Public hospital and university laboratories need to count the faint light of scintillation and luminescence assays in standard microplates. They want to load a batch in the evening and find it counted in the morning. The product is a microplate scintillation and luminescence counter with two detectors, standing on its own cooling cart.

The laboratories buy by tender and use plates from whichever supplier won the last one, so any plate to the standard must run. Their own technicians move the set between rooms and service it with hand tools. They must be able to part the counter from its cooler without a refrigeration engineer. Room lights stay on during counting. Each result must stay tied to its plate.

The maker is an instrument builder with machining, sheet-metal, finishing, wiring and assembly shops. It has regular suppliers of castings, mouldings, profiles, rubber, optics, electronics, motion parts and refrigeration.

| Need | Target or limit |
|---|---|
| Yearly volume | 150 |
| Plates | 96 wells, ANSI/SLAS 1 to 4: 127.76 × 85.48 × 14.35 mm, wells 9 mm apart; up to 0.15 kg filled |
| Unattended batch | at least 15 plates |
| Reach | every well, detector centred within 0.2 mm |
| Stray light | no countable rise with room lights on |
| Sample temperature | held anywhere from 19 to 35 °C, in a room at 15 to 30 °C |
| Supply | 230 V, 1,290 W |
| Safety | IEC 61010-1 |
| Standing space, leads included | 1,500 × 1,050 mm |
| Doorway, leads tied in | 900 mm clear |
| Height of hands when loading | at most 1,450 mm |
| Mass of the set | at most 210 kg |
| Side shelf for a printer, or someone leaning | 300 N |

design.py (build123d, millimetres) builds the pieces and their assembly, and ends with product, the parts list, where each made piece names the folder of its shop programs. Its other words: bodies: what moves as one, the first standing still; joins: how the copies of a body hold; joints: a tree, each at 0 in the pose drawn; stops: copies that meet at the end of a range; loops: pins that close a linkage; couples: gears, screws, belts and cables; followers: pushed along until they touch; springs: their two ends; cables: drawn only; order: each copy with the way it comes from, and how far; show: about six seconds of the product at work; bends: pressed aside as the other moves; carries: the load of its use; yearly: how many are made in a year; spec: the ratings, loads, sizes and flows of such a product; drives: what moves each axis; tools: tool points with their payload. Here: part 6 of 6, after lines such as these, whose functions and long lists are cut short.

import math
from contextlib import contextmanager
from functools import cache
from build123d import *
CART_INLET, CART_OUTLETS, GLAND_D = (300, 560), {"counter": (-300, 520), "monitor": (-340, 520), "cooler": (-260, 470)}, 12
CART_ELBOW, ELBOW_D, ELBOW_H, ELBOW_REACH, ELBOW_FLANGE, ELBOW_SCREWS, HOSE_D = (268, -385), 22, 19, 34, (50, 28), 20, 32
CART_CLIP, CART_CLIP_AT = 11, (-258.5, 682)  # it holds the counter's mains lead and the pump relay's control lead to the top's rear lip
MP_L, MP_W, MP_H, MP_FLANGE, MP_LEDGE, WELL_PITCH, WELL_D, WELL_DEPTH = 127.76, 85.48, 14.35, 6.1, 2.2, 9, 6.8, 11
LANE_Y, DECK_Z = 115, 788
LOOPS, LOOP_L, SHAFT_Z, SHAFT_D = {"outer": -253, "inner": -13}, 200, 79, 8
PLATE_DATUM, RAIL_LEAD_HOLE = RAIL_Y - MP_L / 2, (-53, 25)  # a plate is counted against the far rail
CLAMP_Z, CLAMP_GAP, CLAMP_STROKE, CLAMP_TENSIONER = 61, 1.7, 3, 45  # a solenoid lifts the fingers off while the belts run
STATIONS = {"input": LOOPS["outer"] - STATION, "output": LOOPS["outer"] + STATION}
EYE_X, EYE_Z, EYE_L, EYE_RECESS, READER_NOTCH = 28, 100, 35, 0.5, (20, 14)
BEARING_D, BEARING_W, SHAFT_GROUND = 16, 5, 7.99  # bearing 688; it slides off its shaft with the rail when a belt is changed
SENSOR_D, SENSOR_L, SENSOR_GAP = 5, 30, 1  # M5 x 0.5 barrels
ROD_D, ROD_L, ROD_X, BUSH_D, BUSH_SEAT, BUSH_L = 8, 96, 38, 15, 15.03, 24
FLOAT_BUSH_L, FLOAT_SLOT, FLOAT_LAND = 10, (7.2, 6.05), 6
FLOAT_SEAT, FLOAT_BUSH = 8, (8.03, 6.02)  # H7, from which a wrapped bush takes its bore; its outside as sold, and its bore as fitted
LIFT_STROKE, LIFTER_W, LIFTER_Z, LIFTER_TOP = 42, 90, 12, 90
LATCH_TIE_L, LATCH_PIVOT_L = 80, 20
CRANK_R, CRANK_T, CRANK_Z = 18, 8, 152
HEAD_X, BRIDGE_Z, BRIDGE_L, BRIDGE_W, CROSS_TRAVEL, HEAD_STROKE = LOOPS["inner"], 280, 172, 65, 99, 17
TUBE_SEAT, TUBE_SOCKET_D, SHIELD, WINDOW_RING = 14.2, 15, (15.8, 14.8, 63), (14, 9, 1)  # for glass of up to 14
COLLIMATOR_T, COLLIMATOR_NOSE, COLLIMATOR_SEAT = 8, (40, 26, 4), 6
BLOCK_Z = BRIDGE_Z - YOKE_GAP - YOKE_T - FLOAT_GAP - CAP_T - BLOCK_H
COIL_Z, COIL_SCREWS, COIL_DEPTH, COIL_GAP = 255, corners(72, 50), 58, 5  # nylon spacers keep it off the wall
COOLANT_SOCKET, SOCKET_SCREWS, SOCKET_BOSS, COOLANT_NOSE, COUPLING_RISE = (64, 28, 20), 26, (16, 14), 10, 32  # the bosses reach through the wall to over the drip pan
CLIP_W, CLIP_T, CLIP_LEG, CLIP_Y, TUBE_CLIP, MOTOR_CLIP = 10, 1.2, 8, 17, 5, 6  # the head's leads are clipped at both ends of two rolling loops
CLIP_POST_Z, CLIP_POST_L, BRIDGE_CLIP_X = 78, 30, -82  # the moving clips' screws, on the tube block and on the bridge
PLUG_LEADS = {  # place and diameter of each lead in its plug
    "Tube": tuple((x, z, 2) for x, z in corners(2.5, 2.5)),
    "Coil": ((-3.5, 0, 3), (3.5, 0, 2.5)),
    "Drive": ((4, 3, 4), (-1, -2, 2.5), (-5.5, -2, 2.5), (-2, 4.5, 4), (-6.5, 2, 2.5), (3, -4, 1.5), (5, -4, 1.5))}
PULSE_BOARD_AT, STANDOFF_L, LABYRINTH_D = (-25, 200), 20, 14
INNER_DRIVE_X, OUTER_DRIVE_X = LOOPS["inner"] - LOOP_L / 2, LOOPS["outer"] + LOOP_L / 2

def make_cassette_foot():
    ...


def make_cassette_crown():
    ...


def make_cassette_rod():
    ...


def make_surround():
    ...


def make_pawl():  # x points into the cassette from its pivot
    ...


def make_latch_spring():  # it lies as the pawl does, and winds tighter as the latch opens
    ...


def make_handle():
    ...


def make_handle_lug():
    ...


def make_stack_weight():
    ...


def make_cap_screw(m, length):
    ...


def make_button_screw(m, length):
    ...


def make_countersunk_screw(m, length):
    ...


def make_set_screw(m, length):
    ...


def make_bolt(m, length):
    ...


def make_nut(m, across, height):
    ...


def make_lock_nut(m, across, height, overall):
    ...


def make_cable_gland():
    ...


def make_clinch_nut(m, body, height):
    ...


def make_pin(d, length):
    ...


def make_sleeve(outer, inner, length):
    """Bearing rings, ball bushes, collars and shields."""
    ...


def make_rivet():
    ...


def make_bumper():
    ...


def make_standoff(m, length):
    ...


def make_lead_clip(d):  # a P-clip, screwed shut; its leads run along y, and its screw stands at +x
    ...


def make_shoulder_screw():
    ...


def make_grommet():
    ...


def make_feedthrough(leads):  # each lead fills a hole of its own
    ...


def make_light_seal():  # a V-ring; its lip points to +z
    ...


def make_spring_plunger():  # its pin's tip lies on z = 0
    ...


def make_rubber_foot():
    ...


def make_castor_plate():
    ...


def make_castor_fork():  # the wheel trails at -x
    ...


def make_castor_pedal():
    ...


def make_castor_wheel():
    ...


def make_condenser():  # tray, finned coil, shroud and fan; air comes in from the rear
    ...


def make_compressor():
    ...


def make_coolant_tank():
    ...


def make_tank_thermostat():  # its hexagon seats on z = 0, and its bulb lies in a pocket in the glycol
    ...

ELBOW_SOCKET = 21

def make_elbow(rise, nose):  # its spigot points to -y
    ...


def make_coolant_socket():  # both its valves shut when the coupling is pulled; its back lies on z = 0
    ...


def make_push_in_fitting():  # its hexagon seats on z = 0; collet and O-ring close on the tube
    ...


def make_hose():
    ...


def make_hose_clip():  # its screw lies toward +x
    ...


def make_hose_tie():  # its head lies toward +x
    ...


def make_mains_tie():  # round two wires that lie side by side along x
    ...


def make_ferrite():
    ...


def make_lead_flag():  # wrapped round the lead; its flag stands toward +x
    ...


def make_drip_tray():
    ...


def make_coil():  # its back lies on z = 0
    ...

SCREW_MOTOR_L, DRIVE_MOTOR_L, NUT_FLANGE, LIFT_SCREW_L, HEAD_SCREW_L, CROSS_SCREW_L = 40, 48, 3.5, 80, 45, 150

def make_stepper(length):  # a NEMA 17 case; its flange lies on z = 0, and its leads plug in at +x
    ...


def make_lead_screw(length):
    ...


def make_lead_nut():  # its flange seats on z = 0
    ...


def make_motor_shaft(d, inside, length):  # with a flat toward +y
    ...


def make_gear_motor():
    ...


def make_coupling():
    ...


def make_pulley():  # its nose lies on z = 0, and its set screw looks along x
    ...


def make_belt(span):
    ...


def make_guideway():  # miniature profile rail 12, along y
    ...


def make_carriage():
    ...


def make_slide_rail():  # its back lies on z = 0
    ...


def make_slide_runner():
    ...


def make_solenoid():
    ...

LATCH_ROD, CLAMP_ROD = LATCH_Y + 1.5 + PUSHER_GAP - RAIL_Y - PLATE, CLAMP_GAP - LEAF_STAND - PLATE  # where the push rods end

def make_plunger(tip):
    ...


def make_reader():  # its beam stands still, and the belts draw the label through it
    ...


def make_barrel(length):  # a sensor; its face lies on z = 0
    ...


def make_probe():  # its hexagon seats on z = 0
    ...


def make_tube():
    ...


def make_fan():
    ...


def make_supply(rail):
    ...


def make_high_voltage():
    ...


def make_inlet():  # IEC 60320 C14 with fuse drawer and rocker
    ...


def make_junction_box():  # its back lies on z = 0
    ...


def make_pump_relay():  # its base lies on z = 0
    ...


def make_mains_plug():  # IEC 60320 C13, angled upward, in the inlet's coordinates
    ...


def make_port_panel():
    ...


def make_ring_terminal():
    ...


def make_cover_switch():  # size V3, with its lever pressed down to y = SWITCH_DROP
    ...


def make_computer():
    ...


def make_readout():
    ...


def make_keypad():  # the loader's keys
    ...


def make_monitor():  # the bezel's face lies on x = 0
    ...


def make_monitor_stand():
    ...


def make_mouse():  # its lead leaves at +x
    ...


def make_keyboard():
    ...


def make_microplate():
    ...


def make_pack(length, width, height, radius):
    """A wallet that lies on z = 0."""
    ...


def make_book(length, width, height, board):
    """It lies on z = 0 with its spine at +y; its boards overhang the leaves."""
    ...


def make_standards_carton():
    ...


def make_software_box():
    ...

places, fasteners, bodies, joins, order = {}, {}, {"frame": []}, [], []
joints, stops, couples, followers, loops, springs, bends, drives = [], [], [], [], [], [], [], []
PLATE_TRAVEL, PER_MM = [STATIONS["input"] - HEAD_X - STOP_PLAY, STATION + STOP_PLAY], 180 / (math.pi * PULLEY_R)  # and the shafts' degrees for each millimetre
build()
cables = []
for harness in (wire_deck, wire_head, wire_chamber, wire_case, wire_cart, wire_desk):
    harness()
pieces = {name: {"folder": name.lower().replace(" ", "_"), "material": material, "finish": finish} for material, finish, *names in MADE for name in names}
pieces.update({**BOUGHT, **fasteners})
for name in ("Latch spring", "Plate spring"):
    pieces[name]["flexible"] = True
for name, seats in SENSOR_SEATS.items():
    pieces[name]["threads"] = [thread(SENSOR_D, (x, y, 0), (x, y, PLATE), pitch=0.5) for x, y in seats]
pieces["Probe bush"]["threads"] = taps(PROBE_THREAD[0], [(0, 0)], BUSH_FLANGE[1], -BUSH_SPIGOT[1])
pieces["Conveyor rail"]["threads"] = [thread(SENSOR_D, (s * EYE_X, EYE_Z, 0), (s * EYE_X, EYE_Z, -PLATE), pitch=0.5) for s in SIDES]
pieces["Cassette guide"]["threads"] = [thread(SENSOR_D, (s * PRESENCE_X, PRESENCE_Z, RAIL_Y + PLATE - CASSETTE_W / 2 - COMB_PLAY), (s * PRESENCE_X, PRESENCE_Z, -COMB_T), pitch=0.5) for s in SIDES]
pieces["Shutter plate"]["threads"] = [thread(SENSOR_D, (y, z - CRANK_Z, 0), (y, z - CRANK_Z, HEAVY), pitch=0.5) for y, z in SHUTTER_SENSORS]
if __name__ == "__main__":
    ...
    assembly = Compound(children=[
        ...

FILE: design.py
        *[at * make_cassette_foot() for at in places["Cassette foot"]],  # Cassette foot
        *[at * make_pawl() for at in places["Pawl"]],  # Pawl
        *[at * make_latch_spring() for at in places["Latch spring"]],  # Latch spring
        *[at * make_cassette_rod() for at in places["Cassette rod"]],  # Cassette rod
        *[at * make_surround() for at in places["Surround"]],  # Surround
        *[at * make_cassette_crown() for at in places["Cassette crown"]],  # Cassette crown
        *[at * make_handle() for at in places["Handle"]],  # Handle
        *[at * make_handle_lug() for at in places["Handle lug"]],  # Handle lug
        *[at * make_stack_weight() for at in places["Stack weight"]],  # Stack weight
        *[at * make_clinch_nut(5, 8.7, 2) for at in places["Clinch nut M5"]],  # Clinch nut M5
        *[at * make_clinch_nut(4, 7.9, 2) for at in places["Clinch nut M4"]],  # Clinch nut M4
        *[at * make_clinch_nut(6, 11, 4) for at in places["Clinch nut M6"]],  # Clinch nut M6
        *[at * make_castor_fork() for at in places["Castor fork"]],  # Castor fork
        *[at * make_castor_pedal() for at in places["Castor pedal"]],  # Castor pedal
        *[at * make_castor_plate() for at in places["Castor plate"]],  # Castor plate
        *[at * make_castor_wheel() for at in places["Castor wheel"]],  # Castor wheel
        *[at * make_bolt(8, 20) for at in places["Bolt M8x20"]],  # Bolt M8x20
        *[at * make_lock_nut(8, 13, 6.8, 9.2) for at in places["Lock nut M8"]],  # Lock nut M8
        *[at * make_condenser() for at in places["Condenser"]],  # Condenser
        *[at * make_compressor() for at in places["Compressor"]],  # Compressor
        *[at * make_coolant_tank() for at in places["Coolant tank"]],  # Coolant tank
        *[at * make_tank_thermostat() for at in places["Tank thermostat"]],  # Tank thermostat
        *[at * make_bolt(8, 16) for at in places["Bolt M8x16"]],  # Bolt M8x16
        *[at * make_ring_terminal() for at in places["Ring terminal"]],  # Ring terminal
        *[at * make_lock_nut(4, 7, 3.2, 5) for at in places["Lock nut M4"]],  # Lock nut M4
        *[at * make_clinch_nut(3, 6.3, 1.5) for at in places["Clinch nut M3"]],  # Clinch nut M3
        *[at * make_inlet() for at in places["Cart inlet"]],  # Cart inlet
        *[at * make_junction_box() for at in places["Junction box"]],  # Junction box
        *[at * make_pump_relay() for at in places["Pump relay"]],  # Pump relay
        *[at * make_cable_gland() for at in places["Cable gland"]],  # Cable gland
        *[at * make_nut(GLAND_D, 18, 6) for at in places["Gland nut"]],  # Gland nut
        *[at * make_rubber_foot() for at in places["Rubber foot"]],  # Rubber foot
        *[at * make_slide_rail() for at in places["Slide rail"]],  # Slide rail
        *[at * make_slide_runner() for at in places["Slide runner"]],  # Slide runner
        *[at * make_grommet() for at in places["Grommet"]],  # Grommet
        *[at * make_cover_switch() for at in places["Cover switch"]],  # Cover switch
        *[at * make_nut(3, 5.5, 2.4) for at in places["Nut M3"]],  # Nut M3
        *[at * make_supply("24 V") for at in places["Supply 24 V"]],  # Supply 24 V
        *[at * make_supply("5 V") for at in places["Supply 5 V"]],  # Supply 5 V
        *[at * make_drip_tray() for at in places["Drip tray"]],  # Drip tray
        *[at * make_inlet() for at in places["Counter inlet"]],  # Counter inlet
        *[at * make_port_panel() for at in places["Port panel"]],  # Port panel
        *[at * make_fan() for at in places["Fan"]],  # Fan
        *[at * make_standoff(3, STANDOFF_L / 2) for at in places["Standoff M3x10"]],  # Standoff M3x10
        *[at * make_computer() for at in places["Computer"]],  # Computer
        *[at * make_pin(ROD_D, ROD_L) for at in places["Guide rod"]],  # Guide rod
        *[at * make_stepper(SCREW_MOTOR_L) for at in places["Lift motor"]],  # Lift motor
        *[at * make_lead_screw(LIFT_SCREW_L) for at in places["Lift screw"]],  # Lift screw
        *[at * make_barrel(SENSOR_L) for at in places["Home sensor"]],  # Home sensor
        *[at * make_nut(5, 8, 2.5) for at in places["Sensor nut"]],  # Sensor nut
        *[at * make_bumper() for at in places["Bumper"]],  # Bumper
        *[at * make_sleeve(BUSH_D, ROD_D + 0.05, BUSH_L) for at in places["Ball bush"]],  # Ball bush
        *[at * make_lead_nut() for at in places["Lift nut"]],  # Lift nut
        *[at * make_sleeve(16, ROD_D, 8) for at in places["Stop collar"]],  # Stop collar
        *[at * make_sleeve(BEARING_D, 10.8, BEARING_W) for at in places["Bearing outer ring"]],  # Bearing outer ring
        *[at * make_sleeve(10.6, SHAFT_D, BEARING_W) for at in places["Bearing inner ring"]],  # Bearing inner ring
        *[at * make_pin(3, 14) for at in places["Dowel 3x14"]],  # Dowel 3x14
        *[at * make_pulley() for at in places["Pulley"]],  # Pulley
        *[at * make_belt(LOOP_L) for at in places["Conveyor belt"]],  # Conveyor belt
        *[at * make_barrel(EYE_L) for at in places["Plate sensor"]],  # Plate sensor
        *[at * make_solenoid() for at in places["Solenoid"]],  # Solenoid
        *[at * make_plunger(LATCH_ROD) for at in places["Solenoid plunger"]],  # Solenoid plunger
        *[at * make_solenoid() for at in places["Clamp solenoid"]],  # Clamp solenoid
        *[at * make_plunger(CLAMP_ROD) for at in places["Clamp plunger"]],  # Clamp plunger
        *[at * make_reader() for at in places["Bar code reader"]],  # Bar code reader
        *[at * make_microplate() for at in places["Microplate"]],  # Microplate
        *[at * make_stepper(SCREW_MOTOR_L) for at in places["Cross motor"]],  # Cross motor
        *[at * make_lead_screw(CROSS_SCREW_L) for at in places["Cross screw"]],  # Cross screw
        *[at * make_probe() for at in places["Temperature probe"]],  # Temperature probe
        *[at * make_feedthrough(PLUG_LEADS["Tube"]) for at in places["Tube feedthrough"]],  # Tube feedthrough

        *[at * make_feedthrough(PLUG_LEADS["Coil"]) for at in places["Coil feedthrough"]],  # Coil feedthrough
        *[at * make_feedthrough(PLUG_LEADS["Drive"]) for at in places["Drive feedthrough"]],  # Drive feedthrough
        *[at * make_lead_clip(TUBE_CLIP) for at in places["Lead clip 5"]],  # Lead clip 5
        *[at * make_lead_clip(MOTOR_CLIP) for at in places["Lead clip 6"]],  # Lead clip 6
        *[at * make_lead_clip(CART_CLIP) for at in places["Lead clip 11"]],  # Lead clip 11
        *[at * make_standoff(4, CLIP_POST_L) for at in places["Standoff M4x30"]],  # Standoff M4x30
        *[at * make_light_seal() for at in places["Light seal"]],  # Light seal
        *[at * make_belt(INNER_DRIVE_X - OUTER_DRIVE_X) for at in places["Coupling belt"]],  # Coupling belt
        *[at * make_coupling() for at in places["Shaft coupling"]],  # Shaft coupling
        *[at * make_stepper(DRIVE_MOTOR_L) for at in places["Conveyor motor"]],  # Conveyor motor
        *[at * make_motor_shaft(5, 6.8, 24) for at in places["Conveyor motor shaft"]],  # Conveyor motor shaft
        *[at * make_gear_motor() for at in places["Shutter motor"]],  # Shutter motor
        *[at * make_motor_shaft(4, 6, 12) for at in places["Shutter motor shaft"]],  # Shutter motor shaft
        *[at * make_pin(4, 12) for at in places["Dowel 4x12"]],  # Dowel 4x12
        *[at * make_spring_plunger() for at in places["Spring plunger"]],  # Spring plunger
        *[at * make_coil() for at in places["Cooling coil"]],  # Cooling coil
        *[at * make_sleeve(8, 4.3, COIL_GAP) for at in places["Coil spacer"]],  # Coil spacer
        *[at * make_coolant_socket() for at in places["Coolant socket"]],  # Coolant socket
        *[at * make_push_in_fitting() for at in places["Push-in fitting"]],  # Push-in fitting
        *[at * make_lead_nut() for at in places["Cross nut"]],  # Cross nut
        *[at * make_stepper(SCREW_MOTOR_L) for at in places["Head motor"]],  # Head motor
        *[at * make_lead_screw(HEAD_SCREW_L) for at in places["Head screw"]],  # Head screw
        *[at * make_lead_nut() for at in places["Head nut"]],  # Head nut
        *[at * make_pin(3, 10) for at in places["Dowel 3x10"]],  # Dowel 3x10
        *[at * make_sleeve(*FLOAT_BUSH, FLOAT_BUSH_L) for at in places["Float bush"]],  # Float bush
        *[at * make_sleeve(*WINDOW_RING) for at in places["Window ring"]],  # Window ring
        *[at * make_sleeve(*SHIELD) for at in places["Tube shield"]],  # Tube shield
        *[at * make_tube() for at in places["Photomultiplier"]],  # Photomultiplier
        *[at * make_shoulder_screw() for at in places["Shoulder screw"]],  # Shoulder screw
        *[at * make_carriage() for at in places["Carriage"]],  # Carriage
        *[at * make_guideway() for at in places["Profile rail"]],  # Profile rail
        *[at * make_high_voltage() for at in places["High-voltage supply"]],  # High-voltage supply
        *[at * make_standoff(3, STANDOFF_L) for at in places["Standoff M3x20"]],  # Standoff M3x20
        *[at * make_readout() for at in places["Temperature readout"]],  # Temperature readout
        *[at * make_keypad() for at in places["Keypad"]],  # Keypad
        *[at * make_elbow(ELBOW_H, ELBOW_SOCKET) for at in places["Hose elbow"]],  # Hose elbow
        *[at * make_elbow(COUPLING_RISE, COOLANT_NOSE) for at in places["Hose coupling"]],  # Hose coupling
        *[at * make_hose() for at in places["Coolant hose"]],  # Coolant hose
        *[at * make_hose_clip() for at in places["Hose clip"]],  # Hose clip
        *[at * make_hose_tie() for at in places["Hose tie"]],  # Hose tie
        *[at * make_mains_tie() for at in places["Mains tie"]],  # Mains tie
        *[at * make_ferrite() for at in places["Ferrite sleeve"]],  # Ferrite sleeve
        *[at * make_lead_flag() for at in places["Lead flag"]],  # Lead flag
        *[at * make_mains_plug() for at in places["Mains plug"]],  # Mains plug
        *[at * make_pin(3, LATCH_TIE_L) for at in places["Latch tie"]],  # Latch tie
        *[at * make_pin(3, LATCH_PIVOT_L) for at in places["Latch pivot"]],  # Latch pivot
        *[at * make_rivet() for at in places["Rivet"]],  # Rivet
        *[at * make_microplate() for at in places["Sample plate"]],  # Sample plate
        *[at * make_monitor_stand() for at in places["Monitor stand"]],  # Monitor stand
        *[at * make_monitor() for at in places["Monitor"]],  # Monitor
        *[at * make_keyboard() for at in places["Keyboard"]],  # Keyboard
        *[at * make_mouse() for at in places["Mouse"]],  # Mouse
        *[at * make_standards_carton() for at in places["Standards carton"]],  # Standards carton
        *[at * make_pack(123, 82, 16, 7) for at in places["Disc wallet"]],  # Disc wallet
        *[at * make_software_box() for at in places["Software box"]],  # Software box
        *[at * make_book(219, 230, 11, 1) for at in places["Manual"]],  # Manual
        *[at * make_book(149, 260, 28, 2.5) for at in places["Binder"]],  # Binder
        *[at * make_button_screw(3, 6) for at in places["Black screw M3x6"]],  # Black screw M3x6
        *[at * make_button_screw(3, 8) for at in places["Black screw M3x8"]],  # Black screw M3x8
        *[at * make_button_screw(3, 5) for at in places["Button screw M3x5"]],  # Button screw M3x5
        *[at * make_button_screw(3, 6) for at in places["Button screw M3x6"]],  # Button screw M3x6
        *[at * make_button_screw(3, 8) for at in places["Button screw M3x8"]],  # Button screw M3x8
        *[at * make_button_screw(4, 10) for at in places["Button screw M4x10"]],  # Button screw M4x10
        *[at * make_button_screw(4, 14) for at in places["Button screw M4x14"]],  # Button screw M4x14
        *[at * make_button_screw(4, 20) for at in places["Button screw M4x20"]],  # Button screw M4x20
        *[at * make_button_screw(4, 25) for at in places["Button screw M4x25"]],  # Button screw M4x25
        *[at * make_button_screw(4, 35) for at in places["Button screw M4x35"]],  # Button screw M4x35
        *[at * make_button_screw(4, 6) for at in places["Button screw M4x6"]],  # Button screw M4x6
        *[at * make_button_screw(4, 8) for at in places["Button screw M4x8"]],  # Button screw M4x8
        *[at * make_button_screw(5, 10) for at in places["Button screw M5x10"]],  # Button screw M5x10
        *[at * make_button_screw(6, 12) for at in places["Button screw M6x12"]],  # Button screw M6x12
        *[at * make_cap_screw(3, 10) for at in places["Cap screw M3x10"]],  # Cap screw M3x10
        *[at * make_cap_screw(3, 12) for at in places["Cap screw M3x12"]],  # Cap screw M3x12
        *[at * make_cap_screw(3, 16) for at in places["Cap screw M3x16"]],  # Cap screw M3x16
        *[at * make_cap_screw(3, 6) for at in places["Cap screw M3x6"]],  # Cap screw M3x6
        *[at * make_cap_screw(3, 8) for at in places["Cap screw M3x8"]],  # Cap screw M3x8
        *[at * make_cap_screw(4, 10) for at in places["Cap screw M4x10"]],  # Cap screw M4x10
        *[at * make_cap_screw(4, 16) for at in places["Cap screw M4x16"]],  # Cap screw M4x16
        *[at * make_cap_screw(4, 25) for at in places["Cap screw M4x25"]],  # Cap screw M4x25
        *[at * make_cap_screw(4, 30) for at in places["Cap screw M4x30"]],  # Cap screw M4x30
        *[at * make_cap_screw(6, 20) for at in places["Cap screw M6x20"]],  # Cap screw M6x20
        *[at * make_countersunk_screw(3, 10) for at in places["Countersunk screw M3x10"]],  # Countersunk screw M3x10
        *[at * make_countersunk_screw(3, 8) for at in places["Countersunk screw M3x8"]],  # Countersunk screw M3x8
        *[at * make_countersunk_screw(4, 16) for at in places["Countersunk screw M4x16"]],  # Countersunk screw M4x16
        *[at * make_set_screw(3, 5) for at in places["Set screw M3x5"]],  # Set screw M3x5
        *[at * make_set_screw(4, 5) for at in places["Set screw M4x5"]],  # Set screw M4x5
        *[at * make_set_screw(4, 6) for at in places["Set screw M4x6"]],  # Set screw M4x6
    ])

product = {
    "name": "Microplate scintillation and luminescence counter on its cooling cart",
    "yearly": 150,
    "pieces": pieces,
    "bodies": bodies,
    "joins": joins,
    "joints": joints,
    "stops": stops,
    "loops": loops,
    "couples": couples,
    "followers": followers,
    "springs": springs,
    "bends": bends,
    "drives": drives,
    "carries": [{"on": ["Shelf-1"], "newtons": 300}],  # a printer, or someone who leans on it
    "tools": [{"on": "Collimator-1", "at": [HEAD_X, LANE_Y, DECK_Z + BLOCK_Z - COLLIMATOR_T], "payload_kg": 0},
              *[{"on": f"Lifter-{2 * k + 1}", "at": [x, LANE_Y, DECK_Z + LIFTER_TOP], "payload_kg": 4} for k, x in enumerate(STATIONS.values())]],
    # Mains, 230 V: the cart's inlet (fuse 8 A) feeds its junction box. From there: the compressor, through the tank thermostat (on at 12, off at 8 degrees C), and the pump,
    #   through the pump relay, behind a 5 A breaker; the monitor; and the lead to the counter's inlet (fuse 3.15 A), which feeds both supplies and the computer.
    # Earth: a stud of its own on the cart's rear panel, the cart's base, the chassis and the mains guard; a lead from the chassis to a stud in the cover.
    # 24 V, 6.5 A, from "Supply 24 V" to the motion board (fuse 6.3 A). Unswitched: case fan, eleven sensors (fuse 0.5 A), and the
    #   temperature readout (2.7 A), which reads the probe, runs the coil's fan, and turns on either the coil's heater or, by the
    #   port panel's cooler socket, the pump relay (12 mA). So no coolant flows while the coil is heated.
    # 24 V behind the cover switch, which cuts all drives and the high voltage: five stepper drivers (conveyor, cross, head, input
    #   and output lift; 1.5 A a phase, two at work at a time), MOSFETs for the shutter motor (0.3 A, resettable fuse), the two latch solenoids together (0.5 A),
    #   the plate clamp's solenoid (0.25 A, only while the belts run) and the high-voltage supply (0.2 A).
    #   The screws of the lifts lock themselves, so there are no brakes; steps are counted from the home sensors.
    #   Gates on the board halt both lifts and the shutter unless both cassette sensors conduct.
    #   The high voltage's plus lead is cut unless the shutter's shut sensor conducts, and the chamber's optical sensor is dark while it is on.
    # 5 V, 0.5 A, from the motion board's converter: its controller, the bar code reader and the keypad.
    # 5 V, 10 A, from "Supply 5 V": the pulse board (0.2 A, fuse 0.5 A).
    # +800 to +1200 V, 1 mA, from the high-voltage supply to each tube's divider, set and read back for each tube by the pulse board;
    #   each anode has its coaxial lead to the pulse board.
    # Data: the computer to the motion board, the pulse board and the port panel; from there to monitor, keyboard and mouse.
    "cables": cables,
    "order": order,
    "show": [
        {"move": {"plate clamp": CLAMP_STROKE}, "seconds": 0.1},
        {"move": {"cross": PLATE_DATUM - 5 * WELL_PITCH, "inner drive": 1.5 * WELL_PITCH * PER_MM}, "seconds": 0.6},
        {"move": {"plate clamp": 0}, "seconds": 0.1},
        {"move": {"head lift": HEAD_STROKE}, "seconds": 0.5},
        {"move": {"head lift": 0, "input lift": LIFT_STROKE}, "seconds": 0.6},
        {"move": {"cross": PLATE_DATUM + 5 * WELL_PITCH, "near pusher": 3, "far pusher": 3}, "seconds": 0.7},
        {"move": {"head lift": HEAD_STROKE, "near pusher": 0, "far pusher": 0}, "seconds": 0.5},
        {"move": {"head lift": 0, "input lift": 0}, "seconds": 0.6},
        {"move": {"cross": 0, "shutter crank": 180, "plate clamp": CLAMP_STROKE}, "seconds": 0.6},
        {"move": {"inner drive": (STATIONS["input"] - HEAD_X + 1) * PER_MM}, "seconds": 1.3},
        {"move": {"output lift": LIFT_STROKE, "shutter crank": 360, "plate clamp": 0}, "seconds": 0.7},
    ],
    "spec": {"grams": 180000,
             "volts": 230, "watts": 1290, "hot": {"Cooling coil-1": 50},  # the coil only warms the chamber to 35 degrees C
             "work": [{"drive": "shutter crank", "by": "motor", "out": "shutter", "travel": 2 * CRANK_R, "newtons": 17, "rated": 350}]},  # three times the drag of felt and plungers
}
